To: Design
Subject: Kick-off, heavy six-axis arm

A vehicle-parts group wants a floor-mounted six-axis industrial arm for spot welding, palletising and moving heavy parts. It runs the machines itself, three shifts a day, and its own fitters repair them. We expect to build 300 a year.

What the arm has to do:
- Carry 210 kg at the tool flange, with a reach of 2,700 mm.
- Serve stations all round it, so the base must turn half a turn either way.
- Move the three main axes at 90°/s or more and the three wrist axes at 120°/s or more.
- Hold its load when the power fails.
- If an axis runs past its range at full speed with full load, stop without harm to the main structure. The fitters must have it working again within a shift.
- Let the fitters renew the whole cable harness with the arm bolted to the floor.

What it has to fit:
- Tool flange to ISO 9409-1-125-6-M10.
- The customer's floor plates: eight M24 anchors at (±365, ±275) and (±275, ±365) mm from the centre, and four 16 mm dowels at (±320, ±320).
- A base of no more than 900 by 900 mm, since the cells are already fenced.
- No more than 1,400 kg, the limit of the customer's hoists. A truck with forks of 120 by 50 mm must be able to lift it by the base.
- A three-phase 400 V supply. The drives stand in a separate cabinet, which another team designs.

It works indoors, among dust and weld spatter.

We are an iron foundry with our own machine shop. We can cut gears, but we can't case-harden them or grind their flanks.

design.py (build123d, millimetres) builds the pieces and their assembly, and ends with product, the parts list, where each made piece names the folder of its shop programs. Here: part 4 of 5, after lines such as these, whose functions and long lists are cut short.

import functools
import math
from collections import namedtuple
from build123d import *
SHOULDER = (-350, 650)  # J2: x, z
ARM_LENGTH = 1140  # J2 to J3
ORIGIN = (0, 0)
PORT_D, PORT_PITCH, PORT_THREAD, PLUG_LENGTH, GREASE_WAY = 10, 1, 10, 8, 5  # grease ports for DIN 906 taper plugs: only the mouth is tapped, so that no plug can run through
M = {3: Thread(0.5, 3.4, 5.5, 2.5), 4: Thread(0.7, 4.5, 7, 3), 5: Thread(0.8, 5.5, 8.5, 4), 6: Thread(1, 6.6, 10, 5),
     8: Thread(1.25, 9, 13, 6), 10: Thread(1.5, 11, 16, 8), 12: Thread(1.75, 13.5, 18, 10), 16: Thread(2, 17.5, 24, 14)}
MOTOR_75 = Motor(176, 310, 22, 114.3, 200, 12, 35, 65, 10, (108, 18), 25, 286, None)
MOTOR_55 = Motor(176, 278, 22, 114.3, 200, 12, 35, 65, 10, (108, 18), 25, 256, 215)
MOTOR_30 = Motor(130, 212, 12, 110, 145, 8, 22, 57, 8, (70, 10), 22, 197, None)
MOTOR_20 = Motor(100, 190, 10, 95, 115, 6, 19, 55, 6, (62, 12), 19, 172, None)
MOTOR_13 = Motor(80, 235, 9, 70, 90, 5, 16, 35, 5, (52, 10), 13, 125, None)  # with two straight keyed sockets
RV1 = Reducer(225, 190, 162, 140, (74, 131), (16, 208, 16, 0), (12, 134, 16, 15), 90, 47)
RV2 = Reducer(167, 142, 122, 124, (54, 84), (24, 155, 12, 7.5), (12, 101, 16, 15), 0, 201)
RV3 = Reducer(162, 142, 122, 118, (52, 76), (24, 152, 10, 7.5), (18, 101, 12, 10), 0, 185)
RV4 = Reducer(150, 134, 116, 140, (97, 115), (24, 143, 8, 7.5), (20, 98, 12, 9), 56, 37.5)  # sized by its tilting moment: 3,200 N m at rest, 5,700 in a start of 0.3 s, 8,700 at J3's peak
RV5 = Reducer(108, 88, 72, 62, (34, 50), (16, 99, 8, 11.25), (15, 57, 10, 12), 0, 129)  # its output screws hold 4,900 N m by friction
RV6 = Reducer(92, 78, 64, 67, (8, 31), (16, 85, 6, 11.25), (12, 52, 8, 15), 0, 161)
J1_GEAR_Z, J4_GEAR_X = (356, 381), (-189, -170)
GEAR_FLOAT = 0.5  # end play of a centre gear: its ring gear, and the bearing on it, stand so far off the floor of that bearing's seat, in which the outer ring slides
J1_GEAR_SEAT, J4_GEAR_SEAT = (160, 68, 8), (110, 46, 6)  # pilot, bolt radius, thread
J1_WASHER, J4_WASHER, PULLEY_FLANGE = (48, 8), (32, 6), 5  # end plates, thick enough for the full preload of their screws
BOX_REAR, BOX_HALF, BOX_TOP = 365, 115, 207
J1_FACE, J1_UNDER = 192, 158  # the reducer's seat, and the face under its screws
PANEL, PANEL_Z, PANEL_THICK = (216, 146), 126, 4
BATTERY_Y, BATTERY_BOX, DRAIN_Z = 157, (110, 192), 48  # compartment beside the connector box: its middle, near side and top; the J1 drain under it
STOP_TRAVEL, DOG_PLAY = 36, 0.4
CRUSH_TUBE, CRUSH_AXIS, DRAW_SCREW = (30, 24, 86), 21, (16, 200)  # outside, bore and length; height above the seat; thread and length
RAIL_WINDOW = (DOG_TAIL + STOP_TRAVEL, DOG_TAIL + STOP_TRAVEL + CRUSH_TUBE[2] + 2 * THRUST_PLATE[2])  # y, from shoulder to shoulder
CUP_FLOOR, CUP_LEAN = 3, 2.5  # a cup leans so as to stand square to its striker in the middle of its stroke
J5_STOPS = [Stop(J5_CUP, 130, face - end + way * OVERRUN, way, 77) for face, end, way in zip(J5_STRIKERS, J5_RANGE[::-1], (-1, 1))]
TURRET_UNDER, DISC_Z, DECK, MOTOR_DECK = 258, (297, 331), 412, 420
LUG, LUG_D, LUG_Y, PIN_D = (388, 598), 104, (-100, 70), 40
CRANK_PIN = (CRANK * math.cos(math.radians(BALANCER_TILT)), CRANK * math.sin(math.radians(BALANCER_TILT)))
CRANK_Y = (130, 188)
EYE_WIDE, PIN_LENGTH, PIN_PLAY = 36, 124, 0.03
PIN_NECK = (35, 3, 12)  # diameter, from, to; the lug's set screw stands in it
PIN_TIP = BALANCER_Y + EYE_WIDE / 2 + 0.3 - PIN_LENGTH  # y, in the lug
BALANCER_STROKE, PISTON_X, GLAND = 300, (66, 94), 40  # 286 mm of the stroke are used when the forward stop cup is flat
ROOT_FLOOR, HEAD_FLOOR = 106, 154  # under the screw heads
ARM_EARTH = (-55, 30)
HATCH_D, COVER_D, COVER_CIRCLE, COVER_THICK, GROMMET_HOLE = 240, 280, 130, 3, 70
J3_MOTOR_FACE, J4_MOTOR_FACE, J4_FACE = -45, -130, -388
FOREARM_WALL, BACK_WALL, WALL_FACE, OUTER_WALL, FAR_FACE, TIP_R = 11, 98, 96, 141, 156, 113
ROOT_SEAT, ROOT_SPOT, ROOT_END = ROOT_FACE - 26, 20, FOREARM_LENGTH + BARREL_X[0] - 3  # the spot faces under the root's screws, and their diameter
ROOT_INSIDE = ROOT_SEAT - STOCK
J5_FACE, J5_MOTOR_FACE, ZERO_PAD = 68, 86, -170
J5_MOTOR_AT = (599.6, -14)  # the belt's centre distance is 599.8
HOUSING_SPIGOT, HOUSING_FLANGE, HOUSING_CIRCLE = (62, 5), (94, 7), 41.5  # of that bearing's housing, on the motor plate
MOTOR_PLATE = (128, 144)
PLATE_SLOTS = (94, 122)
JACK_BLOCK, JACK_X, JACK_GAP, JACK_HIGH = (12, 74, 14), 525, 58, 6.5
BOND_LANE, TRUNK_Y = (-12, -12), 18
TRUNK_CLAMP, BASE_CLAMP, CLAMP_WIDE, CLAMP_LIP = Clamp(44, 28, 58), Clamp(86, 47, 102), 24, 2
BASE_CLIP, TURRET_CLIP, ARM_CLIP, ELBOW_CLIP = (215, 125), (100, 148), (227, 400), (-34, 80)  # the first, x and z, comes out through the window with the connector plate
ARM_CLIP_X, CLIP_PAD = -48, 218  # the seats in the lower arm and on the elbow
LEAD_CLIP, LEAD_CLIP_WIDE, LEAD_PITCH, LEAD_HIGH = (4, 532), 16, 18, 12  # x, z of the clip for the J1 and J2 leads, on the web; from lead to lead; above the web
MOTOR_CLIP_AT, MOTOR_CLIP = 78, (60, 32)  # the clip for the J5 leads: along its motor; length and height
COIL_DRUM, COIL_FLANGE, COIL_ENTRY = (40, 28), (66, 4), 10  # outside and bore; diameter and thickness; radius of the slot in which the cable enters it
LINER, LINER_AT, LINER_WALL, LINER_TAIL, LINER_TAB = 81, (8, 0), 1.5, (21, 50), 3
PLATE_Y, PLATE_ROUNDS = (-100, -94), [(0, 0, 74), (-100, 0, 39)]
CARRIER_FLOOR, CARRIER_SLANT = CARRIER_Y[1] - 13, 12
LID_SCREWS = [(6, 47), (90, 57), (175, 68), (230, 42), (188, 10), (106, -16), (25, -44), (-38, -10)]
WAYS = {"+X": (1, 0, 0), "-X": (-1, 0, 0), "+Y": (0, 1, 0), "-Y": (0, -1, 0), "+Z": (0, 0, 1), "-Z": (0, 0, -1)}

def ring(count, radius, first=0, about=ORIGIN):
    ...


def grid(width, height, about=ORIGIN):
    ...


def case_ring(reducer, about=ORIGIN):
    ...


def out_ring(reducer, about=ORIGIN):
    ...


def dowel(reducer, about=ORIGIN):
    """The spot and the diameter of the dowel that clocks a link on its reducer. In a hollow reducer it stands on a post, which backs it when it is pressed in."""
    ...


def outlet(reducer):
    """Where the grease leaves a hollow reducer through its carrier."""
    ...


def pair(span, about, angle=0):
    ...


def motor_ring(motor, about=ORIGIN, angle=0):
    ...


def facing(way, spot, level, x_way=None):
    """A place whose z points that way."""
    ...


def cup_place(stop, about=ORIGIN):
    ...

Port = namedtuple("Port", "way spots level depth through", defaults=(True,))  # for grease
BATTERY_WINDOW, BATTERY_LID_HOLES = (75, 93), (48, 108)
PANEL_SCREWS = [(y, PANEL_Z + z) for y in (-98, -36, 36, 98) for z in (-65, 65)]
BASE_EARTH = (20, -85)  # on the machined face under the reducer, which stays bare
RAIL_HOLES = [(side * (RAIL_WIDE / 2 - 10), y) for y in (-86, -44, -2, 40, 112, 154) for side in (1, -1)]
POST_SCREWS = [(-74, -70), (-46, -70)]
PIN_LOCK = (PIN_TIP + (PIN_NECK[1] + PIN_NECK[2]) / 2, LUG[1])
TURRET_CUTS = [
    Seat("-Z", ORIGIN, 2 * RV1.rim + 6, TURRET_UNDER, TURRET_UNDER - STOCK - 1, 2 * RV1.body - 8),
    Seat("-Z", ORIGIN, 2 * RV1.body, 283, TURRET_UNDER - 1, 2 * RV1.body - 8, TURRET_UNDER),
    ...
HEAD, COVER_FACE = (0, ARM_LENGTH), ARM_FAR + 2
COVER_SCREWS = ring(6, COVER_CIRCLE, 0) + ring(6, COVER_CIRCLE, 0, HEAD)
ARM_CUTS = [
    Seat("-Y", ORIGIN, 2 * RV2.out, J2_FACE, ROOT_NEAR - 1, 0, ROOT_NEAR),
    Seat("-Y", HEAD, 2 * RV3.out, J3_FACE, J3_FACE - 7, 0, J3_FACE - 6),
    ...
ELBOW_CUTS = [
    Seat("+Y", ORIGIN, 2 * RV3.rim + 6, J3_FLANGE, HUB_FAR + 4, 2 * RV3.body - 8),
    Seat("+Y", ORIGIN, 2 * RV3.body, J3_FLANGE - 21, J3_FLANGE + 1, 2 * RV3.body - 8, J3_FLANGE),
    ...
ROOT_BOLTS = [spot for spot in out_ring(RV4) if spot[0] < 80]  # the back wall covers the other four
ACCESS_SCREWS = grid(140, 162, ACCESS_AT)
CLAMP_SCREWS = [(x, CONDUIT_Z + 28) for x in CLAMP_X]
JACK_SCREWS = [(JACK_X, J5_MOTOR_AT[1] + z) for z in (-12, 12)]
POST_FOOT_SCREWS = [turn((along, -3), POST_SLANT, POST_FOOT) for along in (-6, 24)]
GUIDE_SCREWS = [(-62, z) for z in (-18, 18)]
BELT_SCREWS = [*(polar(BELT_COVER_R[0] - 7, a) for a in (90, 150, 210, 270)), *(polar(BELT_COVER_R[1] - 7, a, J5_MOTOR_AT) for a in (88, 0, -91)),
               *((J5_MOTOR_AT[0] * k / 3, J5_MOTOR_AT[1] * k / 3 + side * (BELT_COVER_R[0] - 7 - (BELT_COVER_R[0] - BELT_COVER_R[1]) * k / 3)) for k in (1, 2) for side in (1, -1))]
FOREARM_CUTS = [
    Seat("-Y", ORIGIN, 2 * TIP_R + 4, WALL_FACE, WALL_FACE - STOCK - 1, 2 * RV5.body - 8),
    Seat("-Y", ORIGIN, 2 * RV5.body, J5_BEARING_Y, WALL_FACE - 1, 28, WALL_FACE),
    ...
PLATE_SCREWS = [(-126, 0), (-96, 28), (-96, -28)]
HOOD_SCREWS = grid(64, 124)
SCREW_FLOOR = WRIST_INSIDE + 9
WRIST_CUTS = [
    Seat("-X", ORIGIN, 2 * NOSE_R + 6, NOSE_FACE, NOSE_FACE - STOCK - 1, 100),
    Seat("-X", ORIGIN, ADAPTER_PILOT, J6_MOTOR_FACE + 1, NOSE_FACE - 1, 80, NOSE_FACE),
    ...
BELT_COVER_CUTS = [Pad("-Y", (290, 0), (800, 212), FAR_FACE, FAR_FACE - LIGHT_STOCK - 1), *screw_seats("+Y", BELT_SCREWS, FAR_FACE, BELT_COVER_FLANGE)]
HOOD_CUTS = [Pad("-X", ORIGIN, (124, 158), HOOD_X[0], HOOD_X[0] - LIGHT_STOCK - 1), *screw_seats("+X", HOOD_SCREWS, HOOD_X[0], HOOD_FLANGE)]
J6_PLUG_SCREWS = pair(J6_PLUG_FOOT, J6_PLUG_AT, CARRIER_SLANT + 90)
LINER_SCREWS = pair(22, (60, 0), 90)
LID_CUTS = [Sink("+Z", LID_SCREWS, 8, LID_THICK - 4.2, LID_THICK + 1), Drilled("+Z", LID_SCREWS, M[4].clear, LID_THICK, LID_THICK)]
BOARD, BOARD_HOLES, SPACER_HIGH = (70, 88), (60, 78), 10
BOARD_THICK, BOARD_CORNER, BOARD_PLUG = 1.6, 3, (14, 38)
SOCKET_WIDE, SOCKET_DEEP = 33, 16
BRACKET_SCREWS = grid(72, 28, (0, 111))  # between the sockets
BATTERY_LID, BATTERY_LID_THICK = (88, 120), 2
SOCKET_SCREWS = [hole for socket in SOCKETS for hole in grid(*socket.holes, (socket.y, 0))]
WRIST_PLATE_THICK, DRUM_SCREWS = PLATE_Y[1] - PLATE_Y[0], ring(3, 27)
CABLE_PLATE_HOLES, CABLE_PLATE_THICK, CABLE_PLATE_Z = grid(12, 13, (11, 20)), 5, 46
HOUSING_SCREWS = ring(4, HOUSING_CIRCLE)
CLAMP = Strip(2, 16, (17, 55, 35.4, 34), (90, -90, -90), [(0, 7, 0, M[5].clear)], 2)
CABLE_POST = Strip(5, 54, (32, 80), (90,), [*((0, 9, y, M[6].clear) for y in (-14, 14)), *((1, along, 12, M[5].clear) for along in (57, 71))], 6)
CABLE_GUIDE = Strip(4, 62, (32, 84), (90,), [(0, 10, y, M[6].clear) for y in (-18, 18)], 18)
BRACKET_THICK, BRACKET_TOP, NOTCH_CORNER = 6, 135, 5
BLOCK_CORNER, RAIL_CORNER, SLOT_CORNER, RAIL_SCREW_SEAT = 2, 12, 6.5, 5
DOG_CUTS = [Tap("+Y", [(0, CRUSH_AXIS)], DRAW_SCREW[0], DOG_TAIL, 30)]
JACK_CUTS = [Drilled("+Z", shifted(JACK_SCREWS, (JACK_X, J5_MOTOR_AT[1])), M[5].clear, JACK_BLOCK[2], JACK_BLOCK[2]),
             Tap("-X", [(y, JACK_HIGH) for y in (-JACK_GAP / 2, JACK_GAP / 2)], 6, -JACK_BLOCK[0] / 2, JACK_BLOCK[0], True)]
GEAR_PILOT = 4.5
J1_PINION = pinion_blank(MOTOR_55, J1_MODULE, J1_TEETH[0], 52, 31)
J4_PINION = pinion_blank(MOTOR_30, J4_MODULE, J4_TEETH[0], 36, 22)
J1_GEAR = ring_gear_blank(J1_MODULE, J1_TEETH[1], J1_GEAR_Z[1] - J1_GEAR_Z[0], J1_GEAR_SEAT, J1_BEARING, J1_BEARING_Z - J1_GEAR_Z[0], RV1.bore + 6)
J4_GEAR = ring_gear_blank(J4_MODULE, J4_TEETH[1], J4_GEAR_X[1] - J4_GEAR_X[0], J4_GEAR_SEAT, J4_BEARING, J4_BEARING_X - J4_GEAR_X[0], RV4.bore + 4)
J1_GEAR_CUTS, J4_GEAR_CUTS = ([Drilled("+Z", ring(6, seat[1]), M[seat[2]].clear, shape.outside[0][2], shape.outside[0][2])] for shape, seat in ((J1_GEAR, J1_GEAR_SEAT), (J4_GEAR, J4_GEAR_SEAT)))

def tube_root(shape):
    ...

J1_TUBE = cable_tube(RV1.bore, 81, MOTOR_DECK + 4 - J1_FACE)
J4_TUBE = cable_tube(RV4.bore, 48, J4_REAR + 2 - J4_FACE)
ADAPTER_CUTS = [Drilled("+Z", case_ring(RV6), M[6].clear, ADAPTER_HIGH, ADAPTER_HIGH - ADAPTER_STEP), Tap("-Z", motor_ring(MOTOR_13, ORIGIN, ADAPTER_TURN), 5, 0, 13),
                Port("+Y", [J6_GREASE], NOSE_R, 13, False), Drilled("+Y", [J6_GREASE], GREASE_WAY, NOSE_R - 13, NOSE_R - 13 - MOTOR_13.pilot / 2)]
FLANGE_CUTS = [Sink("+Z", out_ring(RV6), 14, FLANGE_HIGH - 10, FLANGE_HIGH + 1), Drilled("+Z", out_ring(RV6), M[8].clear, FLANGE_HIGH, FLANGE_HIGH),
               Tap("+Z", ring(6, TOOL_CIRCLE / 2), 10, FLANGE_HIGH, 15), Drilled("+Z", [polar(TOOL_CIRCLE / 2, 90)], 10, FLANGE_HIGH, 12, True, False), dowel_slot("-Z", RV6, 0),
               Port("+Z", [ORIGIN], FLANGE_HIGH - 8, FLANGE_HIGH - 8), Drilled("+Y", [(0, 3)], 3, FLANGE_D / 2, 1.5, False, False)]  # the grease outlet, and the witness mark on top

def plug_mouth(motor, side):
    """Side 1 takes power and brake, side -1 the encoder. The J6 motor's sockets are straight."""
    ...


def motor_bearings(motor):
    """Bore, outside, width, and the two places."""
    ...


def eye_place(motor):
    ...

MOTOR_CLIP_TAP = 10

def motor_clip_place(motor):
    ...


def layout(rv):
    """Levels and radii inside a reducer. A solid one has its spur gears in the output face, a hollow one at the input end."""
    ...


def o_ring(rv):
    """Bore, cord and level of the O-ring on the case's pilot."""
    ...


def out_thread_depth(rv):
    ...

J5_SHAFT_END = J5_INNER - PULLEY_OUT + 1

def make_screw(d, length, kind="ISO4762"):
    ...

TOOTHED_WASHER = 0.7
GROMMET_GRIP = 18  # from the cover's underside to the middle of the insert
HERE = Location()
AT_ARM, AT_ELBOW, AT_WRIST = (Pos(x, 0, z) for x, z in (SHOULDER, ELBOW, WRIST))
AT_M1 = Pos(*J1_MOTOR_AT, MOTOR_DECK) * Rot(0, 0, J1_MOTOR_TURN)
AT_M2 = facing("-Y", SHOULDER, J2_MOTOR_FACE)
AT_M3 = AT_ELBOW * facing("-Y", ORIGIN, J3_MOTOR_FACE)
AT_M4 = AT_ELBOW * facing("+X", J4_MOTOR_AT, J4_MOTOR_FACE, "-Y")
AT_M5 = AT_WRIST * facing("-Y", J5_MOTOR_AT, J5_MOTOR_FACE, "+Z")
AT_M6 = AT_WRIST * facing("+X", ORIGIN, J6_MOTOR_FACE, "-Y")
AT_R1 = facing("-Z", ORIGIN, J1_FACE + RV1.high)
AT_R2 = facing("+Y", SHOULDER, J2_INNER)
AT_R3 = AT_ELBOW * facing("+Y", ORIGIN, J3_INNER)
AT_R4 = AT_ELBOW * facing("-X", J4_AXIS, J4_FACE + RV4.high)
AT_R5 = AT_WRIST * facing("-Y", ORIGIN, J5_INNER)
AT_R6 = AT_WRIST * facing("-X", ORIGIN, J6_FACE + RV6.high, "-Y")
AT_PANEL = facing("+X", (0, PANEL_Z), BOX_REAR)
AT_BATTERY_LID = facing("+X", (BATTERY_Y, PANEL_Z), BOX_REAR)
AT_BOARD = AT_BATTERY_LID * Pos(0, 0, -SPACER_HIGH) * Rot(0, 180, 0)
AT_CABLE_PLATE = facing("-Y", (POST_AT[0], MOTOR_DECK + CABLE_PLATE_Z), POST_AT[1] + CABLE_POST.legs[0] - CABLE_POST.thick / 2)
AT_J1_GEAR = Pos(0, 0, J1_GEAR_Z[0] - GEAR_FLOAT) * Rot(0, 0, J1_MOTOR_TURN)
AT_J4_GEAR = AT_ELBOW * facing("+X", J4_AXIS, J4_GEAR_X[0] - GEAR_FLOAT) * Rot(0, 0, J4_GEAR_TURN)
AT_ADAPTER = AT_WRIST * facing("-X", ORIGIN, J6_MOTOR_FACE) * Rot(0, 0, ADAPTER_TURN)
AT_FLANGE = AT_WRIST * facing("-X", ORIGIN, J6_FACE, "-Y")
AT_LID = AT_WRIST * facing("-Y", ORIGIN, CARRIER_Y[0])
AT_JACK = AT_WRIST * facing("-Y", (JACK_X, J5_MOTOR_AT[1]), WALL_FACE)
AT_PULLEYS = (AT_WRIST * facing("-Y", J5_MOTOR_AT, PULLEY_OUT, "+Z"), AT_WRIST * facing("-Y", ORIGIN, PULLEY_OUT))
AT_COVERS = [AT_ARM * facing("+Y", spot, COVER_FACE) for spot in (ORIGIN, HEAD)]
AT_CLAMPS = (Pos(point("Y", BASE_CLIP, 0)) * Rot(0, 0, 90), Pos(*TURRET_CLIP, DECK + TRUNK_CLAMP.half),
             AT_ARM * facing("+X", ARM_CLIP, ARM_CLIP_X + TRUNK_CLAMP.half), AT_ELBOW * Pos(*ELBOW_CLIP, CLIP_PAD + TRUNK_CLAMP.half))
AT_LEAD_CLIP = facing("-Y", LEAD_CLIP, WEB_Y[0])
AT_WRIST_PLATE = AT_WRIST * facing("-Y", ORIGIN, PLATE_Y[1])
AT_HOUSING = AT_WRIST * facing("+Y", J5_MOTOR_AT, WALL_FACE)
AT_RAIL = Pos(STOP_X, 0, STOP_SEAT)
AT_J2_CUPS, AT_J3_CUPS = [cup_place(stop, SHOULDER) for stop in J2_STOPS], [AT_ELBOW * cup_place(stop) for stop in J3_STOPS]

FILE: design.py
AT_J5_CUPS = [AT_WRIST * cup_place(stop) for stop in J5_STOPS]
AT_BRACKET = facing("-X", (0, BRACKET_TOP), BOX_REAR, "-Z")
AT_MOTOR_CLIP = AT_M5 * motor_clip_place(MOTOR_20)
AT_DRAIN = (facing("-Z", outlet(RV1), J1_UNDER), facing("+X", (BATTERY_Y, DRAIN_Z), BOX_REAR))
AT_EARTHS = (facing("-Z", BASE_EARTH, J1_UNDER), AT_ARM * facing("+Y", ARM_EARTH, ROOT_FLOOR))
AT_PINS = (facing("+Y", LUG, PIN_TIP), AT_ARM * facing("+Y", CRANK_PIN, CRANK_Y[1] - PIN_LENGTH))
SUN_1 = J1_FACE + RV1.high - J1_GEAR_Z[0] + GEAR_FLOAT - GEAR_PILOT  # the centre gears' flanges, in their reducers
SUN_4 = J4_FACE + RV4.high - J4_GEAR_X[0] + GEAR_FLOAT - GEAR_PILOT
DRAW_SEATS = {2: 83, 3: 90, 6: 45}  # under the heads of the input gears' draw screws


def on(frame, way, spots, level):
    return [frame * facing(way, spot, level) for spot in spots]


def in_motor(frame, motor):
    return on(frame, "+Z", motor_ring(motor), motor.flange)


def in_case(frame, rv, sunk=0):
    return on(frame, "+Z", case_ring(rv), rv.flange[1] - sunk)


def in_port(frame, port):
    return on(frame, port.way, port.spots, port.level)


def in_clamp(frame, clamp=TRUNK_CLAMP):
    return on(frame, "+Z", pair(clamp.span, ORIGIN), clamp.half)


def clamp_halves(frames):
    return [frame * Rot(0, angle, 0) for frame in frames for angle in (0, 180)]


def motor_bearing_places(frames, motor):
    return [frame * Pos(0, 0, z) for frame in frames for z in motor_bearings(motor)[3]]


def bearing_places(frame, rv):
    return [frame * Pos(0, 0, z) for z in layout(rv).bearings[:2]]


def disc_places(frame, rv):
    return [frame * Pos(0, 0, z) for z in layout(rv).discs[:2]]


def crank_places(frame, rv):
    return on(frame, "+Z", ring(3, layout(rv).crank), 0)


def dowel_place(frame, rv):
    spot, d = dowel(rv)
    return frame * Pos(*spot, rv.high - 1.5 * d)


def seal_place(frame, rv):
    return frame * Pos(0, 0, layout(rv).end) * Rot(180, 0, 0)


# Screws: body, thread, length, places, standard. Cap screws are class 12.9 and go in with medium thread locker, plugs with thread sealant.
# The earth screws go in dry
Screws = namedtuple("Screws", "body d length places kind", defaults=("ISO4762",))


def plugs(body, frame, cuts):
    """A taper plug in each grease port of a piece."""
    return Screws(body, PORT_D, PLUG_LENGTH, [place for cut in cuts if isinstance(cut, Port) for place in in_port(frame, cut)], "DIN906")


SCREWS = {
    "J1 base screw": Screws("base", 16, 65, on(HERE, "-Z", out_ring(RV1), J1_UNDER)),
    "Rail screw": Screws("base", 8, 16, on(AT_RAIL, "+Z", RAIL_HOLES, RAIL_SCREW_SEAT)),
    "Dog draw screw": Screws("stop dog", *DRAW_SCREW, on(AT_RAIL, "+Y", DOG_CUTS[0].spots, RAIL_WINDOW[1] + STOP_TRAVEL)),
    "Base clamp screw": Screws("base", 6, 100, in_clamp(AT_CLAMPS[0], BASE_CLAMP)),
    "Bracket screw": Screws("base", 5, 10, on(HERE, "+X", BRACKET_SCREWS, BOX_REAR + PANEL_THICK), "ISO7380"),
    "Panel screw": Screws("base", 6, 12, on(HERE, "+X", PANEL_SCREWS, BOX_REAR + PANEL_THICK), "ISO7380"),
    "Socket screw": Screws("base", 4, 8, on(AT_PANEL, "+Z", SOCKET_SCREWS, PANEL_THICK + 4)),
    "Battery lid screw": Screws("base", 4, 8, on(AT_BATTERY_LID, "+Z", grid(*BATTERY_LID_HOLES), BATTERY_LID_THICK), "ISO7380"),
    "Spacer screw": Screws("base", 3, 6, on(AT_BATTERY_LID, "+Z", grid(*BOARD_HOLES), BATTERY_LID_THICK)),
    "Board screw": Screws("base", 3, 6, on(AT_BOARD, "+Z", grid(*BOARD_HOLES), BOARD_THICK)),
    "Base earth screw": Screws("base", 6, 12, on(AT_EARTHS[0], "+Z", [ORIGIN], TOOTHED_WASHER)),
    "J1 case screw": Screws("turret", 16, 70, in_case(AT_R1, RV1, 17)),
    "J1 gear screw": Screws("J1 centre gear", 8, 35, on(AT_J1_GEAR, "+Z", J1_GEAR_CUTS[0].spots, J1_GEAR.outside[0][2])),
    "J1 pinion screw": Screws("J1 rotor", 10, 35, on(AT_M1, "-Z", [ORIGIN], J1_PINION.outside[0][1] - J1_WASHER[1])),
    "J1 motor screw": Screws("turret", 12, 40, in_motor(AT_M1, MOTOR_55)),
    "Post screw": Screws("turret", 6, 14, on(HERE, "+Z", POST_SCREWS, MOTOR_DECK + CABLE_POST.thick)),
    "Cable plate screw": Screws("turret", 5, 10, on(AT_CABLE_PLATE, "+Z", CABLE_PLATE_HOLES, CABLE_PLATE_THICK), "ISO7380"),
    "Pin lock screw": Screws("turret", 8, 30, on(HERE, "+X", [PIN_LOCK], LUG[0] + PIN_NECK[0] / 2 + 30), "ISO4026"),
    "Turret grease plug": plugs("turret", HERE, TURRET_CUTS),
    "Turret clamp screw": Screws("turret", 6, 65, in_clamp(AT_CLAMPS[1])),
    "Lead clip screw": Screws("turret", 6, 35, on(AT_LEAD_CLIP, "+Z", [ORIGIN], 2 * LEAD_HIGH)),
    "J2 cup screw": Screws("turret", 6, 12, [place * Pos(0, 0, CUP_FLOOR) for place in AT_J2_CUPS], "ISO7380"),
    "J2 case screw": Screws("turret", 12, 50, in_case(AT_R2, RV2)),
    "J2 motor screw": Screws("turret", 12, 40, in_motor(AT_M2, MOTOR_75)),
    "J2 draw screw": Screws("J2 rotor", 10, 120, on(AT_R2, "+Z", [ORIGIN], DRAW_SEATS[2])),
    "J2 arm screw": Screws("lower arm", 16, 60, on(AT_ARM, "+Y", out_ring(RV2), ROOT_FLOOR)),
    "J3 arm screw": Screws("lower arm", 12, 50, on(AT_ARM, "+Y", out_ring(RV3, HEAD), HEAD_FLOOR)),
    "Arm earth screw": Screws("lower arm", 6, 10, on(AT_EARTHS[1], "+Z", [ORIGIN], TOOTHED_WASHER)),
    "Arm grease plug": plugs("lower arm", AT_ARM, ARM_CUTS),
    "Arm clamp screw": Screws("lower arm", 6, 65, in_clamp(AT_CLAMPS[2])),
    "Arm cover screw": Screws("lower arm", 6, 12, on(AT_ARM, "+Y", COVER_SCREWS, COVER_FACE + COVER_THICK), "ISO7380"),
    "J3 case screw": Screws("elbow", 10, 40, in_case(AT_R3, RV3)),
    "J3 motor screw": Screws("elbow", 12, 40, in_motor(AT_M3, MOTOR_55)),
    "J3 draw screw": Screws("J3 rotor", 10, 100, on(AT_R3, "+Z", [ORIGIN], DRAW_SEATS[3])),
    "Elbow grease plug": plugs("elbow", AT_ELBOW, ELBOW_CUTS),
    "Elbow clamp screw": Screws("elbow", 6, 65, in_clamp(AT_CLAMPS[3])),
    "J3 cup screw": Screws("elbow", 6, 12, [place * Pos(0, 0, CUP_FLOOR) for place in AT_J3_CUPS], "ISO7380"),
    "J4 case screw": Screws("elbow", 8, 35, in_case(AT_R4, RV4)),
    "J4 gear screw": Screws("J4 centre gear", 6, 25, on(AT_J4_GEAR, "+Z", J4_GEAR_CUTS[0].spots, J4_GEAR.outside[0][2])),
    "J4 pinion screw": Screws("J4 rotor", 8, 30, on(AT_M4, "-Z", [ORIGIN], J4_PINION.outside[0][1] - J4_WASHER[1])),
    "J4 motor screw": Screws("elbow", 8, 25, in_motor(AT_M4, MOTOR_30)),
    "Forearm screw": Screws("forearm", 12, 50, on(AT_WRIST, "-X", ROOT_BOLTS, ROOT_SEAT)),
    "Guide screw": Screws("forearm", 6, 12, on(AT_WRIST, "-X", GUIDE_SCREWS, ROOT_INSIDE - CABLE_GUIDE.thick)),
    "J5 cup screw": Screws("forearm", 6, 12, [place * Pos(0, 0, CUP_FLOOR) for place in AT_J5_CUPS], "ISO7380"),
    "J5 case screw": Screws("forearm", 8, 30, in_case(AT_R5, RV5)),
    "J5 grease plug": plugs("forearm", AT_WRIST, FOREARM_CUTS),  # the second is J4's outlet
    "Bearing housing screw": Screws("forearm", 5, 12, on(AT_HOUSING, "+Z", HOUSING_SCREWS, HOUSING_FLANGE[1])),
    "J5 motor screw": Screws("forearm", 6, 18, in_motor(AT_M5, MOTOR_20)),
    "Motor clip screw": Screws("forearm", 5, 40, on(AT_MOTOR_CLIP, "+Z", [ORIGIN], MOTOR_CLIP[1])),
    "Motor plate screw": Screws("forearm", 8, 20, on(AT_WRIST, "-Y", grid(*PLATE_SLOTS, J5_MOTOR_AT), J5_MOTOR_FACE)),
    "Jack block screw": Screws("forearm", 5, 25, on(AT_WRIST, "-Y", JACK_SCREWS, WALL_FACE - JACK_BLOCK[2])),
    "Jack screw": Screws("forearm", 6, 25, on(AT_JACK, "-X", JACK_CUTS[1].spots, J5_MOTOR_AT[0] - MOTOR_PLATE[0] / 2 - JACK_X - 25)),
    "Small pulley screw": Screws("J5 rotor", 6, 65, on(AT_PULLEYS[0], "-Z", [ORIGIN], -PULLEY_FLANGE)),
    "Large pulley screw": Screws("J5 input", 6, 20, on(AT_PULLEYS[1], "-Z", [ORIGIN], -PULLEY_FLANGE)),
    "Belt cover screw": Screws("forearm", 5, 14, on(AT_WRIST, "+Y", BELT_SCREWS, BELT_COVER_CUTS[1].floor)),
    "Access screw": Screws("forearm", 6, 12, on(AT_WRIST, "-Y", ACCESS_SCREWS, WALL_FACE), "ISO7380"),
    "Clamp screw": Screws("forearm", 5, 12, on(AT_WRIST, "-Y", CLAMP_SCREWS, WALL_FACE - CLAMP.thick), "ISO7380"),
    "Carrier screw": Screws("forearm", 6, 20, on(AT_WRIST, "-Y", POST_FOOT_SCREWS, WALL_FACE - 8)),
    "Lid screw": Screws("forearm", 4, 12, on(AT_LID, "+Z", LID_SCREWS, LID_CUTS[0].floor)),
    "J6 plug screw": Screws("forearm", 4, 8, on(AT_WRIST, "-Y", J6_PLUG_SCREWS, CARRIER_FLOOR - 3)),
    "Liner screw": Screws("forearm", 4, 12, on(AT_WRIST, "-Y", LINER_SCREWS, CARRIER_FLOOR - LINER_TAB)),
    "Drum screw": Screws("wrist", 4, 10, on(AT_WRIST_PLATE, "-Z", DRUM_SCREWS, -COIL_FLANGE[1])),
    "Wrist screw": Screws("wrist", 10, 30, on(AT_WRIST, "-Y", out_ring(RV5), SCREW_FLOOR)),

    "Wrist grease plug": plugs("wrist", AT_WRIST, WRIST_CUTS),
    "Wrist plate screw": Screws("wrist", 6, 16, on(AT_WRIST, "-Y", PLATE_SCREWS, PLATE_Y[0]), "ISO7380"),
    "Hood screw": Screws("wrist", 5, 14, on(AT_WRIST, "+X", HOOD_SCREWS, HOOD_CUTS[1].floor)),
    "J6 case screw": Screws("wrist", 6, 70, in_case(AT_R6, RV6)),
    "J6 grease plug": plugs("wrist", AT_ADAPTER, ADAPTER_CUTS),
    "J6 motor screw": Screws("wrist", 5, 20, in_motor(AT_M6, MOTOR_13)),
    "J6 draw screw": Screws("J6 rotor", 5, 50, on(AT_R6, "+Z", [ORIGIN], DRAW_SEATS[6])),
    "Flange screw": Screws("flange", 8, 30, on(AT_FLANGE, "+Z", out_ring(RV6), FLANGE_CUTS[0].floor)),
    "Flange grease plug": plugs("flange", AT_FLANGE, FLANGE_CUTS),
}


def each(places, piece):
    return [place * piece for place in places]


def screws(name):
    row = SCREWS[name]
    return each(row.places, make_screw(row.d, row.length, row.kind))


# ---------------------------------------------------------------- The product's lists
YELLOW, BLACK, ZINC = "#f5c400 paint", "#2e2e30 paint", "zinc steel"
IRON, CAST_ALU, SHEET, STRONG, GEAR_STEEL = "ductile iron", "aluminium A356", "mild steel S235", "structural steel S355", "alloy steel 42CrMo4"
MADE = {  # piece: material, finish
    "Base": (IRON, BLACK), "Turret": (IRON, YELLOW), "Lower arm": (IRON, YELLOW), "Elbow": (IRON, YELLOW), "Forearm": (IRON, YELLOW), "Wrist housing": (IRON, YELLOW),
    "Belt cover": (CAST_ALU, YELLOW), "Motor hood": (CAST_ALU, YELLOW), "Side carrier": (CAST_ALU, YELLOW), "Carrier lid": ("aluminium 6061-T6", YELLOW),
    "Connector plate": (SHEET, BLACK), "Arm cover": (SHEET, YELLOW), "Access plate": (SHEET, YELLOW), "Wrist plate": (SHEET, YELLOW),
    "Cable plate": (SHEET, YELLOW), "Cable post": (SHEET, YELLOW), "Cable guide": (SHEET, YELLOW), "Conduit clamp": (SHEET, YELLOW), "Motor plate": (SHEET, YELLOW),
    "Small pulley flange": (STRONG, ZINC), "Large pulley flange": (STRONG, ZINC), "J1 end washer": (STRONG, "blackened steel"), "J4 end washer": (STRONG, "blackened steel"),
    "Stop rail": ("steel C45", "blackened steel"), "Jack block": ("steel C45", YELLOW),
    "J1 pinion": (GEAR_STEEL, "steel"), "J4 pinion": (GEAR_STEEL, "steel"), "J1 ring gear": (GEAR_STEEL, "steel"), "J4 ring gear": (GEAR_STEEL, "steel"),
    "Small pulley": ("steel C45", "blackened steel"), "Large pulley": ("steel C45", "blackened steel"), "J1 cable tube": (STRONG, "steel"), "J4 cable tube": (STRONG, "steel"),
    "Balancer pin": ("alloy steel 42CrMo4", "steel"), "Nose adapter": ("steel C45", YELLOW), "Tool flange": ("alloy steel 42CrMo4", "nickel"), "Battery board": ("FR4", "green plastic"), "Battery lid": (SHEET, BLACK),
    "Stop dog": ("alloy steel 42CrMo4", "blackened steel"), "Pulley bearing housing": ("steel C45", "blackened steel"),
    "Thrust plate": ("alloy steel 42CrMo4", "blackened steel"), "J5 stop cup": (STRONG, YELLOW), "J2 stop cup": (STRONG, YELLOW), "J3 stop cup": (STRONG, YELLOW),
    "Clamp bracket": (SHEET, BLACK), "Cable drum": ("PA12", "black plastic"), "Cable liner": ("PA12", "black plastic"), "Crush tube": (STRONG, ZINC),
}
MOTORS = {  # piece: sizes, what is bought, the joints that have one
    "Motor 5k5": (MOTOR_55, "AC servo motor 180 frame 400 V 5.5 kW 35 Nm with 24 V brake and absolute encoder", (1, 3)),
    "Motor 7k5": (MOTOR_75, "AC servo motor 180 frame 400 V 7.5 kW 48 Nm with 24 V brake and absolute encoder", (2,)),
    "Motor 3k0": (MOTOR_30, "AC servo motor 130 frame 400 V 3 kW 11.5 Nm with 24 V brake and absolute encoder", (4,)),
    "Motor 2k0": (MOTOR_20, "AC servo motor 100 frame 400 V 2 kW 8 Nm with 24 V brake and absolute encoder", (5,)),
    "Motor 1k3": (MOTOR_13, "AC servo motor 80 frame 400 V 1.3 kW 4.8 Nm with 24 V brake and absolute encoder", (6,)),
}
MOTOR_PARTS = {"housing": (1, "#303032 paint"), "stator": (1, "copper"), "rotor": (1, "steel"), "brake": (1, "blackened steel"), "encoder": (1, "green plastic"), "bearing": (2, "steel"), "seal": (1, "black rubber")}  # copies, finish
REDUCERS = {1: (RV1, "hollow cycloidal reducer 3920 Nm"), 2: (RV2, "cycloidal reducer 5400 Nm"), 3: (RV3, "cycloidal reducer 4900 Nm"),
            4: (RV4, "hollow cycloidal reducer 1800 Nm, tilting moment 6500 Nm in starts and stops and 13000 Nm once"), 5: (RV5, "cycloidal reducer 1200 Nm"), 6: (RV6, "cycloidal reducer 600 Nm")}
REDUCER_PARTS = {"case": (1, "steel"), "carrier": (1, "steel"), "input gear": (1, "blackened steel"), "main bearing": (2, "chrome"), "disc": (2, "blackened steel"), "crank": (3, "chrome"), "seal": (1, "black rubber"),
                 "centre bearing": (1, "chrome")}
GRAMS = {  # of each part, in the order above
    "Motor 5k5": (12000, 8500, 6400, 3300, 310, 370, 5), "Motor 7k5": (14000, 9500, 7100, 3800, 340, 370, 5),
    "Motor 3k0": (5100, 3500, 2500, 1400, 81, 150, 3), "Motor 2k0": (2700, 1800, 1500, 710, 63, 64, 3), "Motor 1k3": (2000, 1400, 1200, 550, 48, 30, 3),
    "J1 reducer": (28000, 40000, 2900, 2700, 13000, 1400, 220, 310), "J2 reducer": (13000, 21000, 1200, 1500, 7700, 850, 130),
    "J3 reducer": (11000, 20000, 1000, 1400, 7000, 800, 120), "J4 reducer": (8800, 21000, 1600, 1200, 6400, 870, 100, 130),
    "J5 reducer": (3500, 3400, 170, 300, 1200, 140, 26), "J6 reducer": (3100, 2900, 190, 260, 990, 120, 23),
}
BEARINGS = {"J1 gear": ("61822", 330, 270), "J4 gear": ("61814", 75, 65), "J5 input": ("6204", 55, 55), "J5 tip": ("6000", 10, 9), "Pulley": ("6007-2RS", 80, 80)}  # number; grams of the two rings
LINKS = ("base", "turret", "lower arm", "elbow", "forearm", "wrist", "flange")
CASE_ON = {1: "turret", 2: "turret", 3: "elbow", 4: "elbow", 5: "forearm", 6: "wrist"}  # the link that has the joint's motor and its reducer's case
CARRIER_ON = {1: "base", 2: "lower arm", 3: "lower arm", 4: "forearm", 5: "wrist", 6: "flange"}
INPUT_ON = {1: "J1 centre gear", 2: "J2 rotor", 3: "J3 rotor", 4: "J4 centre gear", 5: "J5 input", 6: "J6 rotor"}
PAINTED_SCREWS = ("Forearm", "Guide", "J5 case", "Jack", "Access", "Clamp", "Carrier", "Lid", "Wrist plate", "Hood", "Cable plate", "Motor plate", "Elbow grease", "Turret grease", "J5 grease", "Wrist grease", "J6 grease")


def copies(piece, count=None):
    return [f"{piece}-{k + 1}" for k in range(count or len(SCREWS[piece].places))]


def firsts(*pieces):
    return [f"{piece}-1" for piece in pieces]


def motor_copies(joint, *parts):
    name, k = next((name, row[2].index(joint)) for name, row in MOTORS.items() if joint in row[2])
    return [f"{name} {part}-{k * MOTOR_PARTS[part][0] + n + 1}" for part in parts or MOTOR_PARTS for n in range(MOTOR_PARTS[part][0])]


def reducer_copies(joint, *parts):
    return [name for part in parts or REDUCER_PARTS if part != "centre bearing" or REDUCERS[joint][0].bore for name in copies(f"J{joint} reducer {part}", REDUCER_PARTS[part][0])]


def tapped(d, spots, start, end):
    return [{"male": False, "d": d, "pitch": M[d].pitch, "from": [*spot, start], "to": [*spot, end]} for spot in spots]


def stud(d, length, pitch=None):
    return [{"male": True, "d": d, "pitch": pitch or M[d].pitch, "from": [0, 0, 0], "to": [0, 0, -length]}]


def bought(name, grams, finish, **more):
    return {"bought": name, "grams": grams, "finish": finish, **more}


def piece_list():
    pieces = {name: {"folder": name.lower().replace(" ", "_"), "material": material, "finish": finish} for name, (material, finish) in MADE.items()}
    for name, (motor, words, _) in MOTORS.items():
        pieces |= {f"{name} {part}": bought(words, grams, finish) for (part, (_, finish)), grams in zip(MOTOR_PARTS.items(), GRAMS[name])}
        pieces[f"{name} rotor"]["threads"] = tapped(motor.end_tap, [ORIGIN], -motor.reach, 3 * motor.end_tap - motor.reach)
    eye = eye_place(MOTOR_55)
    pieces["Motor 5k5 housing"]["threads"] = [{"male": False, "d": 6, "pitch": 1, "from": list(eye.position), "to": list((eye * Pos(0, 0, -13)).position)}]
    clip = motor_clip_place(MOTOR_20)
    pieces["Motor 2k0 housing"]["threads"] = [{"male": False, "d": 5, "pitch": M[5].pitch, "from": list(clip.position), "to": list((clip * Pos(0, 0, -MOTOR_CLIP_TAP)).position)}]
    for j, (rv, words) in REDUCERS.items():
        pieces |= {f"J{j} reducer {part}": bought(f"{words}, ratio {rv.ratio}", grams, finish) for (part, (_, finish)), grams in zip(REDUCER_PARTS.items(), GRAMS[f"J{j} reducer"])}
        pieces[f"J{j} dowel"] = {"bought": "ISO2338 {}x{}".format(dowel(rv)[1], 3 * dowel(rv)[1])}
        pieces[f"J{j} reducer carrier"]["threads"] = tapped(rv.out_bolts[2], out_ring(rv), rv.high, rv.high - out_thread_depth(rv))
        pieces[f"J{j} O-ring"] = {"bought": "ORING {:g}x{}".format(*o_ring(rv)[:2]), "material": "rubber NBR"}
    for name in [*MOTORS, *(f"J{j} reducer" for j in REDUCERS)]:
        pieces[f"{name} seal"]["material"] = "rubber FKM"
    for j, shape in ((1, J1_TUBE), (4, J4_TUBE)):
        pieces[f"J{j} tube O-ring"] = {"bought": f"ORING {tube_root(shape):g}x2", "material": "rubber NBR"}
    pieces["J1 reducer case"]["finish"], pieces["J5 reducer case"]["finish"], pieces["J6 reducer case"]["finish"] = BLACK, YELLOW, "nickel"
    for j, (_, radius, d), face in ((1, J1_GEAR_SEAT, SUN_1), (4, J4_GEAR_SEAT, SUN_4)):
        pieces[f"J{j} reducer input gear"]["threads"] = tapped(d, ring(6, radius), face, face + 2 * d)
    pieces["J5 reducer input gear"]["threads"] = tapped(6, [ORIGIN], J5_SHAFT_END, J5_SHAFT_END + 18)
    taper = stud(PORT_D, PLUG_LENGTH, PORT_PITCH)
    for name, row in SCREWS.items():
        pieces[name] = bought("taper plug DIN 906 M10x1", 4, ZINC, material="steel", threads=taper) if row.kind == "DIN906" else {"bought": f"{row.kind} M{row.d}x{row.length}"}
        pieces[name] |= {"finish": YELLOW} if name.startswith(PAINTED_SCREWS) else {"finish": ZINC} if row.body in ("wrist", "flange") else {}
    for name, (number, inner, outer) in BEARINGS.items():
        pieces |= {f"{name} bearing {race} ring": bought(f"ball bearing {number}", grams, "steel") for race, grams in (("inner", inner), ("outer", outer))}
    balancer = f"hydropneumatic counterbalance cylinder 50/32 x {BALANCER_STROKE}, set to 200 bar, with diaphragm accumulators of 1.0 and 1.4 l rated 330 bar, relief valve and gauge port"
    rubber = lambda name, grams, compound="EPDM": bought(name, grams, "black rubber", material=f"rubber {compound}")
    return pieces | {
        "Balancer barrel": bought(balancer, 22000, BLACK), "Balancer rod": bought(balancer, 4200, "chrome"),
        "Eye bolt": bought("lifting eye bolt M6", 30, "blackened steel", threads=stud(6, 10)),
        "Pulley key": bought("parallel key DIN 6885 A 5x5x20", 3.7, "steel"),
        "J1 tube seal": rubber("radial shaft seal 90x120x10", 70, "NBR"), "J4 tube seal": rubber("radial shaft seal 56x80x8", 30, "NBR"), "J5 shaft seal": rubber("radial shaft seal 20x42x7", 12, "FKM"),
        "Belt": rubber("timing belt HTD 1440-8M-20", 170, "CR"),
        "Wave washer": bought("wave washer for a 26 bearing, 25.6 x 21 x 0.4, free height 3, 70 N at 2", 0.5, "blackened steel", material="spring steel", flexible=True),
        "Circlip": bought("circlip DIN 471 40x1.75", 6, "blackened steel", material="spring steel", flexible=True),
        "Grommet": rubber("strain-relief grommet 70 x 3 for a 44 insert", 60), "Cover cap": rubber("push-in blanking plug 25", 6),
        "Harness clamp": bought("half of a block clamp 44", 30, "black plastic", material="PA6"), "Clamp insert": rubber("slit multi-cable insert 44", 25),
        "Base clamp": bought("half of a block clamp 86", 75, "black plastic", material="PA6"), "Base clamp insert": rubber("slit multi-cable insert 86", 115),
        "Lead clip": bought("four-way cable block clamp", 28, "black plastic", material="PA6"), "Motor clip": bought("two-way cable block clamp", 30, "black plastic", material="PA6"),
        "J6 plugs": bought("two keyed in-line connectors on a holder, 630 V 16 A power with brake, and 8-pole signal", 90, "nickel"),
        "Conduit": bought("flexible cable conduit 34 with gland and sealing insert, 0.75 m", 200, "#f5c400 plastic", material="TPU"),
        "Power socket": bought("heavy-duty bulkhead connector size 24, 1000 V, with nine 70 A contacts and earth, keyed", 620, BLACK),
        "Wrist power socket": bought("heavy-duty bulkhead connector size 16, 690 V, with nine 40 A motor contacts, twelve 10 A brake contacts and earth, keyed", 420, BLACK),
        "Signal socket": bought("heavy-duty bulkhead connector size 16, 72 x 10 A 250 V, keyed", 330, BLACK),
        "Drain elbow": bought("elbow fitting M10x1 taper for hose 8", 45, "brass", threads=taper), "Drain valve": bought("grease drain valve M10x1 taper with cap and tail for hose 8", 40, "brass", threads=taper),
        "Toothed washer": bought("serrated lock washer DIN 6798 A 6.4", 0.4, ZINC, material="spring steel"),
        "Board spacer": bought("hexagon spacer M3 x 10, tapped through", 1.6, "brass", threads=tapped(3, [ORIGIN], 0, SPACER_HIGH)), "Jack nut": {"bought": "ISO4035 M6", "finish": YELLOW},
    }


def rings(name):
    return firsts(f"{name} bearing inner ring", f"{name} bearing outer ring")


def clamp_copies(k):
    """The lower half, the insert and the upper half of the trunk's clamp on turret, lower arm or elbow."""
    return [f"Harness clamp-{2 * k - 1}", f"Clamp insert-{k}", f"Harness clamp-{2 * k}"]


BASE_CLAMP_COPIES, GROMMET_INSERTS = ["Base clamp-1", "Base clamp insert-1", "Base clamp-2"], ["Clamp insert-4", "Clamp insert-5"]


def body_list():
    bodies = {
        "base": firsts("Base", "Stop rail", "Crush tube", "Connector plate", "Clamp bracket", "Power socket", "Wrist power socket", "Signal socket", "Battery board", "Battery lid", "J1 cable tube", "J1 tube O-ring", "Drain elbow", "Drain valve", "Toothed washer")
        + copies("Thrust plate", 2) + copies("Board spacer", 4) + BASE_CLAMP_COPIES,
        "turret": firsts("Turret", "J1 gear bearing outer ring", "J1 tube seal", "Cable post", "Cable plate", "Balancer pin", "Lead clip", "Eye bolt") + copies("J2 stop cup", 2) + clamp_copies(1),
        "lower arm": ["Lower arm-1", "Balancer pin-2", "Circlip-1", "Toothed washer-2", *copies("Arm cover", 2), *copies("Grommet", 2), *copies("Cover cap", 2), *GROMMET_INSERTS, *clamp_copies(2)],
        "elbow": firsts("Elbow", "J4 gear bearing outer ring", "J4 tube seal") + ["Eye bolt-2", *copies("J3 stop cup", 2), *clamp_copies(3)],
        "forearm": firsts("Forearm", "J4 cable tube", "J4 tube O-ring", "Cable guide", "Access plate", "Motor plate", "Jack block", "Belt", "Belt cover", "J5 input bearing outer ring", "J5 shaft seal",
                          "Pulley bearing housing", "Pulley bearing outer ring", "Conduit", "Side carrier", "Carrier lid", "J6 plugs", "Cable liner", "Motor clip") + copies("Conduit clamp", 3) + copies("Jack nut", 2) + copies("J5 stop cup", 2),
        "wrist": firsts("Wrist housing", "Wrist plate", "Cable drum", "Motor hood", "Nose adapter", "J5 tip bearing outer ring", "Wave washer"),
        "flange": firsts("Tool flange"),
        "balancer": firsts("Balancer barrel"), "balancer rod": firsts("Balancer rod"), "stop dog": firsts("Stop dog"),
        "J1 rotor": firsts("J1 pinion", "J1 end washer"), "J1 centre gear": firsts("J1 ring gear", "J1 gear bearing inner ring"), "J2 rotor": [], "J3 rotor": [],
        "J4 rotor": firsts("J4 pinion", "J4 end washer"), "J4 centre gear": firsts("J4 ring gear", "J4 gear bearing inner ring"),
        "J5 rotor": firsts("Small pulley", "Small pulley flange", "Pulley bearing inner ring"),
        "J5 input": firsts("Large pulley", "Large pulley flange", "J5 input bearing inner ring", "J5 tip bearing inner ring", "Pulley key"), "J6 rotor": [],
    }
    for j in REDUCERS:
        bodies[CASE_ON[j]] += motor_copies(j, "housing", "stator", "brake", "encoder", "bearing", "seal") + reducer_copies(j, "case", "main bearing", "seal") + [f"J{j} O-ring-1"]
        bodies[CARRIER_ON[j]] += reducer_copies(j, "carrier", "disc", "crank", "centre bearing") + [f"J{j} dowel-1"]
        bodies[INPUT_ON[j]] += reducer_copies(j, "input gear")
        bodies[f"J{j} rotor"] += motor_copies(j, "rotor")
    for name, row in SCREWS.items():
        bodies[row.body] += copies(name)
    return bodies


def hinge(name, carrier, moves, at, way, **more):
    return {"name": name, "type": "hinge", "on": carrier, "moves": moves, "at": list(at.position), "axis": list(WAYS[way]), **more}


def drive(j, rated, peak, speed):
    return {"joint": f"J{j}", "by": motor_copies(j, "stator", "rotor"), "rated": rated, "peak": peak, "speed": speed, "brake": True}


def through_reducer(j, ratio):
    return {"follows": INPUT_ON[j], "drive": f"J{j}", "ratio": ratio, "between": [f"J{j} reducer input gear-1", f"J{j} reducer crank-1"], "unit": True}


def put(names, way=None, travel=0):
    step = {"put": [names] if isinstance(names, str) else names}
    return step | ({"from": list(WAYS[way]), "travel": travel} if way else {})


def drive_in(name, way, travel=None):
    return put(copies(name), way, travel or SCREWS[name].length + 20)


def screw_eye(copy, motor_place):
    return {"put": [f"Eye bolt-{copy}"], "from": list(Plane(motor_place * eye_place(MOTOR_55)).z_dir), "travel": 20}


def stretched(name):
    """A rubber ring: an O-ring or a grommet's neck is stretched into place, a grommet squeezed."""
    return {"put": [name], "in_place": "opened"}


def group(name, *steps):
    return {"group": name, "steps": list(steps)}


def close_clamp(parts, screw, way, travel):
    return [*(put(part, way, travel) for part in parts), drive_in(screw, way, travel + SCREWS[screw].length)]


def plug_in(name):
    """Each plug goes in along its own port."""
    return [{"put": [copy], "from": [round(v, 3) for v in Plane(place).z_dir], "travel": 20} for copy, place in zip(copies(name), SCREWS[name].places)]


def fit_cups(joint):
    """Each stop cup and its screw go on along the cup's axis."""
    return [step | {"put": [name], "travel": 60} for k, step in enumerate(plug_in(f"J{joint} cup screw")) for name in (f"J{joint} stop cup-{k + 1}", f"J{joint} cup screw-{k + 1}")]


def order_list():
    # The input gears of J2, J3 and J6 are listed with their reducers; in truth each is screwed to its motor first, and goes in and comes out with it
    # The clamps are listed with their links; in truth each is closed when the harness lies in it
    return [
        group("J1 reducer", put(reducer_copies(1)), stretched("J1 O-ring-1"), put("J1 dowel-1", "-Z", 30), put("J1 ring gear-1", "+Z", 40), drive_in("J1 gear screw", "+Z"), put(rings("J1 gear"), "+Z", 40)),
        *(group(f"J{j} tube", put(f"J{j} cable tube-1"), stretched(f"J{j} tube O-ring-1")) for j in (1, 4)),
        group("J1 absorber", put("Crush tube-1"), put("Thrust plate-1", "-Y", 10), put("Thrust plate-2", "+Y", 10)),
        group("J1 stop", put("Stop rail-1"), put("Stop dog-1", "-Z", 70), put("@J1 absorber", "+Z", 50), drive_in("Dog draw screw", "+Y")),
        group("base", put("Base-1"), put("@J1 stop", "+Z", 30), drive_in("Rail screw", "+Z", 60)),
        group("column", put("Turret-1"), put("J1 tube seal-1", "-Z", 200), put("@J1 reducer", "-Z", 200), drive_in("J1 case screw", "-Z"), put("@J1 tube", "-Z", 260), put("@base", "-Z", 80), drive_in("J1 base screw", "-Z", 240),
              put("Drain elbow-1", "-Z", 180), put("Toothed washer-1", "-Z", 180), drive_in("Base earth screw", "-Z", 180)),
        put("@column"), put("Drain valve-1", "+X", 40),
        put("Lead clip-1", "-Y", 30), drive_in("Lead clip screw", "-Y"), put("Cable post-1", "+Z", 20), drive_in("Post screw", "+Z"), put("Cable plate-1", "-Y", 20), drive_in("Cable plate screw", "-Y"), *fit_cups(2),
        *close_clamp(clamp_copies(1), "Turret clamp screw", "+Z", 60), *plug_in("Turret grease plug"),
        group("J1 motor", put(motor_copies(1)), put("J1 pinion-1", "-Z", 80), put("J1 end washer-1", "-Z", 10), drive_in("J1 pinion screw", "-Z")),
        put("@J1 motor", "+Z", 420), drive_in("J1 motor screw", "+Z", 330), screw_eye(1, AT_M1),
        group("J2 reducer", put(reducer_copies(2)), stretched("J2 O-ring-1"), put("J2 dowel-1", "+Y", 30)),
        put("@J2 reducer", "+Y", 220), drive_in("J2 case screw", "+Y"), put(motor_copies(2), "-Y", 260), drive_in("J2 motor screw", "-Y", 360), drive_in("J2 draw screw", "+Y", 160),
        put(firsts("Balancer barrel", "Balancer rod"), "+Y", 200), put("Balancer pin-1", "+Y", 150), drive_in("Pin lock screw", "+X"),  # its gas is let off until both pins are in
        put("Lower arm-1", "+Y", 160), drive_in("J2 arm screw", "+Y", 180), put("Toothed washer-2", "+Y", 180), drive_in("Arm earth screw", "+Y", 180), *plug_in("Arm grease plug"),
        put("Balancer pin-2", "+Y", 150), put("Circlip-1", "-Y", 20), *close_clamp(clamp_copies(2), "Arm clamp screw", "+X", 300),
        group("J4 reducer", put(reducer_copies(4)), stretched("J4 O-ring-1"), put("J4 dowel-1", "-X", 30), put("J4 ring gear-1", "+X", 40), drive_in("J4 gear screw", "+X"), put(rings("J4 gear"), "+X", 40)),
        group("J4 motor", put(motor_copies(4)), put("J4 pinion-1", "-X", 80), put("J4 end washer-1", "-X", 10), drive_in("J4 pinion screw", "-X")),
        group("J3 reducer", put(reducer_copies(3)), stretched("J3 O-ring-1"), put("J3 dowel-1", "+Y", 30)),
        group("elbow", put("Elbow-1"), *plug_in("Elbow grease plug"), *fit_cups(3), *close_clamp(clamp_copies(3), "Elbow clamp screw", "+Z", 60),
              put("J4 tube seal-1", "-X", 240), put("@J4 reducer", "-X", 240), drive_in("J4 case screw", "-X"), put("@J4 tube", "-X", 280),
              put("@J4 motor", "+X", 100), drive_in("J4 motor screw", "+X", 240), put("@J3 reducer", "+Y", 180), drive_in("J3 case screw", "+Y"), put(motor_copies(3), "-Y", 220), drive_in("J3 motor screw", "-Y", 330), screw_eye(2, AT_M3), drive_in("J3 draw screw", "+Y", 140)),
        put("@elbow", "-Y", 60), drive_in("J3 arm screw", "+Y", 120),
        put("Forearm-1", "-X", 80), drive_in("Forearm screw", "-X", 60), *plug_in("J5 grease plug"), {"put": ["Cable guide-1"], "path": [[-25, 0, 0], [0, -200, 0]]}, drive_in("Guide screw", "-X", 20), *fit_cups(5),
        group("J5 reducer", put(reducer_copies(5)), stretched("J5 O-ring-1"), put("J5 dowel-1", "-Y", 30), put(rings("J5 input"), "+Y", 70), put(rings("J5 tip"), "-Y", 20)),
        put("@J5 reducer", "-Y", 130), drive_in("J5 case screw", "-Y"), put("J5 shaft seal-1", "+Y", 50),
        group("wrist", put("Wrist housing-1"), put("Wave washer-1", "+Y", 30)), put("@wrist", "-Y", 40), drive_in("Wrist screw", "-Y", 200), *plug_in("Wrist grease plug"),
        group("J6 reducer", put(reducer_copies(6)), stretched("J6 O-ring-1"), put("J6 dowel-1", "-X", 30)),
        group("nose", put("Nose adapter-1"), *plug_in("J6 grease plug"), put(motor_copies(6), "+X", 60), drive_in("J6 motor screw", "+X", 260), put("@J6 reducer", "-X", 60), drive_in("J6 draw screw", "-X", 90)),
        put("@nose", "-X", 280), drive_in("J6 case screw", "-X"), put("Tool flange-1", "-X", 20), drive_in("Flange screw", "-X"), *plug_in("Flange grease plug"),
        put("Motor hood-1", "+X", 40), drive_in("Hood screw", "+X"), group("wrist plate", put("Wrist plate-1"), put("Cable drum-1", "+Y", 80), drive_in("Drum screw", "+Y")), put("@wrist plate", "-Y", 20), drive_in("Wrist plate screw", "-Y"),
        put("Access plate-1", "-Y", 200), drive_in("Access screw", "-Y", 200), put("Jack block-1", "-Y", 200), drive_in("Jack block screw", "-Y", 200),
        group("J5 motor", put(motor_copies(5)), put("Motor clip-1", "+Z", 20), drive_in("Motor clip screw", "+Z"), put("Motor plate-1", "+Y", 80), drive_in("J5 motor screw", "-Y", 220), put("Pulley bearing housing-1", "+Y", 80), drive_in("Bearing housing screw", "+Y", 80)),
        group("small pulley", put("Small pulley-1"), put(rings("Pulley"), "-Y", 80)),
        *(group(f"jack {k}", put(f"Jack screw-{k}"), put(f"Jack nut-{k}", "+X", 30)) for k in (1, 2)),
        put("@J5 motor", "-Y", 240), drive_in("Motor plate screw", "-Y", 240), put("@jack 1", "-X", 35), put("@jack 2", "-X", 35),
        {"put": ["Pulley key-1"], "path": [[8, 0, 0], [0, 40, 0]]}, put("@small pulley", "+Y", 110), put("Large pulley-1", "+Y", 50), put("Belt-1", "+Y", 40),
        put(firsts("Small pulley flange", "Large pulley flange"), "+Y", 10), drive_in("Small pulley screw", "+Y"), drive_in("Large pulley screw", "+Y"),
        put("Belt cover-1", "+Y", 60), drive_in("Belt cover screw", "+Y"),
        put("Side carrier-1", "-Y", 240), drive_in("Carrier screw", "-Y", 40), {"put": ["Conduit-1"], "in_place": "threaded"}, put(copies("Conduit clamp", 3), "-Y", 260), drive_in("Clamp screw", "-Y", 200),  # the conduit is bent into place
        put("Cable liner-1", "-Y", 60), drive_in("Liner screw", "-Y", 60), put("J6 plugs-1", "-Y", 60), drive_in("J6 plug screw", "-Y", 60), put("Carrier lid-1", "-Y", 20), drive_in("Lid screw", "-Y"),
        put(copies("Arm cover", 2), "+Y", 20), drive_in("Arm cover screw", "+Y"), *map(stretched, copies("Grommet", 2) + GROMMET_INSERTS), put(copies("Cover cap", 2), "+Y", 20),
        group("panel", put("Connector plate-1"), put(firsts("Power socket", "Wrist power socket", "Signal socket"), "+X", 30), drive_in("Socket screw", "+X"),
              put("Clamp bracket-1", "-X", 30), drive_in("Bracket screw", "+X"), *close_clamp(BASE_CLAMP_COPIES, "Base clamp screw", "+Z", 100)),
        put("@panel", "+X", 200), drive_in("Panel screw", "+X"),
        group("battery", put("Battery lid-1"), put(copies("Board spacer", 4), "-X", 10), drive_in("Spacer screw", "+X"), put("Battery board-1", "-X", 20), drive_in("Board screw", "-X")),
        put("@battery", "+X", 60), drive_in("Battery lid screw", "+X"),
    ]


# ---------------------------------------------------------------- Harness: routes are corners on the links that carry them
WIDEST_BEND = 70


def route(link, frame, *corners):
    return [(link, (frame * Pos(*corner)).position) for corner in corners]


def beside(corners, offset):
    """A route moved sideways into its lane of the bundle."""
    ways = [(b - a).normalized() for (_, a), (_, b) in zip(corners, corners[1:])]
    offset, lane = Vector(offset), []
    for (link, spot), before, after in zip(corners, ways[:1] + ways, ways + ways[-1:]):
        mitre = (before + after).normalized()
        lane.append((link, spot + offset - before * (offset.dot(mitre) / before.dot(mitre))))
        offset -= mitre * (2 * offset.dot(mitre))
    return lane


def rounded(corners):
    """Link, spot and heading along a route; each corner is rounded as widely as its two legs allow."""
    spots = [spot for _, spot in corners]
    legs = [b - a for a, b in zip(spots, spots[1:])]
    turns = [0, *(math.tan(math.radians(a.get_angle(b) / 2)) + 0.01 for a, b in zip(legs, legs[1:])), 0]
    room = [(leg.length - 1) / (a + b) for leg, a, b in zip(legs, turns, turns[1:])]
    through = [(corners[0][0], spots[0], legs[0])]
    for k in range(1, len(legs)):
        reach = turns[k] * min(room[k - 1], room[k], WIDEST_BEND)
        through += [(corners[k][0], spots[k] + leg.normalized() * (side * reach), leg) for side, leg in ((-1, legs[k - 1]), (1, legs[k]))]
    return [*through, (corners[-1][0], spots[-1], legs[-1])]


def cable(d, through, finish="black rubber"):
    kept = [row for row, following in zip(through, through[1:]) if row is through[0] or (row[1] - following[1]).length > 2] + through[-1:]
    return {"d": d, "finish": finish, "through": [[link, [round(v, 1) for v in spot], [round(v, 3) for v in way.normalized()]] for link, spot, way in kept]}


def to_plug(joint, side, lead_in):
    frame, motor = {1: (AT_M1, MOTOR_55), 2: (AT_M2, MOTOR_75), 3: (AT_M3, MOTOR_55), 4: (AT_M4, MOTOR_30), 5: (AT_M5, MOTOR_20)}[joint]
    x, y, mouth = plug_mouth(motor, side)
    return route(CASE_ON[joint], frame, (x, y, mouth - lead_in), (x, y, mouth))


def grip(link, place, way, wide=CLAMP_WIDE):
    """Where the harness enters and leaves a clamp."""
    return [(link, place.position + Vector(WAYS[way]) * (end * wide / 2)) for end in (-1, 1)]


SOCKET_BACK = BOX_REAR + PANEL_THICK - SOCKET_DEEP
GRIPS = [grip("base", Pos(0, TRUNK_Y, 0) * AT_CLAMPS[0], "-X"), grip("turret", AT_CLAMPS[1], "+Y"), grip("lower arm", AT_CLAMPS[2], "+Z"), grip("elbow", AT_CLAMPS[3], "-Y"),
         *(grip("lower arm", cover * Pos(0, 0, GROMMET_GRIP), way) for cover, way in zip(AT_COVERS, ("-Y", "+Y")))]
TRUNK_Z, TURRET_RUN, ELBOW_RUN = BASE_CLIP[1], DECK + TRUNK_CLAMP.half, CLIP_PAD + TRUNK_CLAMP.half
# Up the J1 tube, under the balancer, in along the J2 axis, up the arm, out along the J3 axis and over its head. It is gripped on both sides of each joint, and twists between the grips
TRUNK = (route("base", HERE, (BASE_CLIP[0] + 44, TRUNK_Y, TRUNK_Z)) + GRIPS[0] + route("base", HERE, (BASE_CLIP[0] - 28, TRUNK_Y, TRUNK_Z), (0, TRUNK_Y, 28))
         + route("turret", HERE, (0, TRUNK_Y, 520), (TURRET_CLIP[0], 70, TURRET_RUN)) + GRIPS[1] + route("turret", HERE, (TURRET_CLIP[0], 270, TURRET_RUN), (-130, 365, 520), (SHOULDER[0], 385, SHOULDER[1]))
         + GRIPS[4] + route("lower arm", AT_ARM, (0, 150, 0), (0, 150, 170), (ARM_CLIP_X + TRUNK_CLAMP.half, ARM_CLIP[0], 330)) + GRIPS[2]
         + route("lower arm", AT_ARM, (ARM_CLIP_X + TRUNK_CLAMP.half, ARM_CLIP[0], 470), (40, 222, 700), (-10, 184, 940), (-18, 184, 1030), (0, 177, ARM_LENGTH)) + GRIPS[5]
         + route("elbow", AT_ELBOW, (0, 385, 0), (ELBOW_CLIP[0], 330, ELBOW_RUN)) + GRIPS[3])
PINS = {(1, 1): (0, 44), (2, 1): (-8, 8), (3, 1): (8, -44), (4, 1): (-8, 18), (5, 1): (8, 34), (6, 1): (-8, 34),
        (1, -1): (-8, 16), (2, -1): (-8, 2), (3, -1): (8, -32), (4, -1): (0, 20), (5, -1): (8, 30), (6, -1): (8, 6)}  # joint and plug: y, z in its socket


def in_lane(lane):
    return beside(TRUNK, (0, lane[1], lane[0]))


def insert_place(ends):
    """A clamp's insert is turned so that its holes meet the lanes."""
    (_, start), (_, end) = ends
    return Plane((start + end) / 2, in_lane((1, 0))[TRUNK.index(ends[0])][1] - start, end - start).location


def from_socket(socket, pin, straight):
    return route("base", HERE, *((x, socket.y + pin[0], PANEL_Z + pin[1]) for x in (SOCKET_BACK, SOCKET_BACK - straight)))
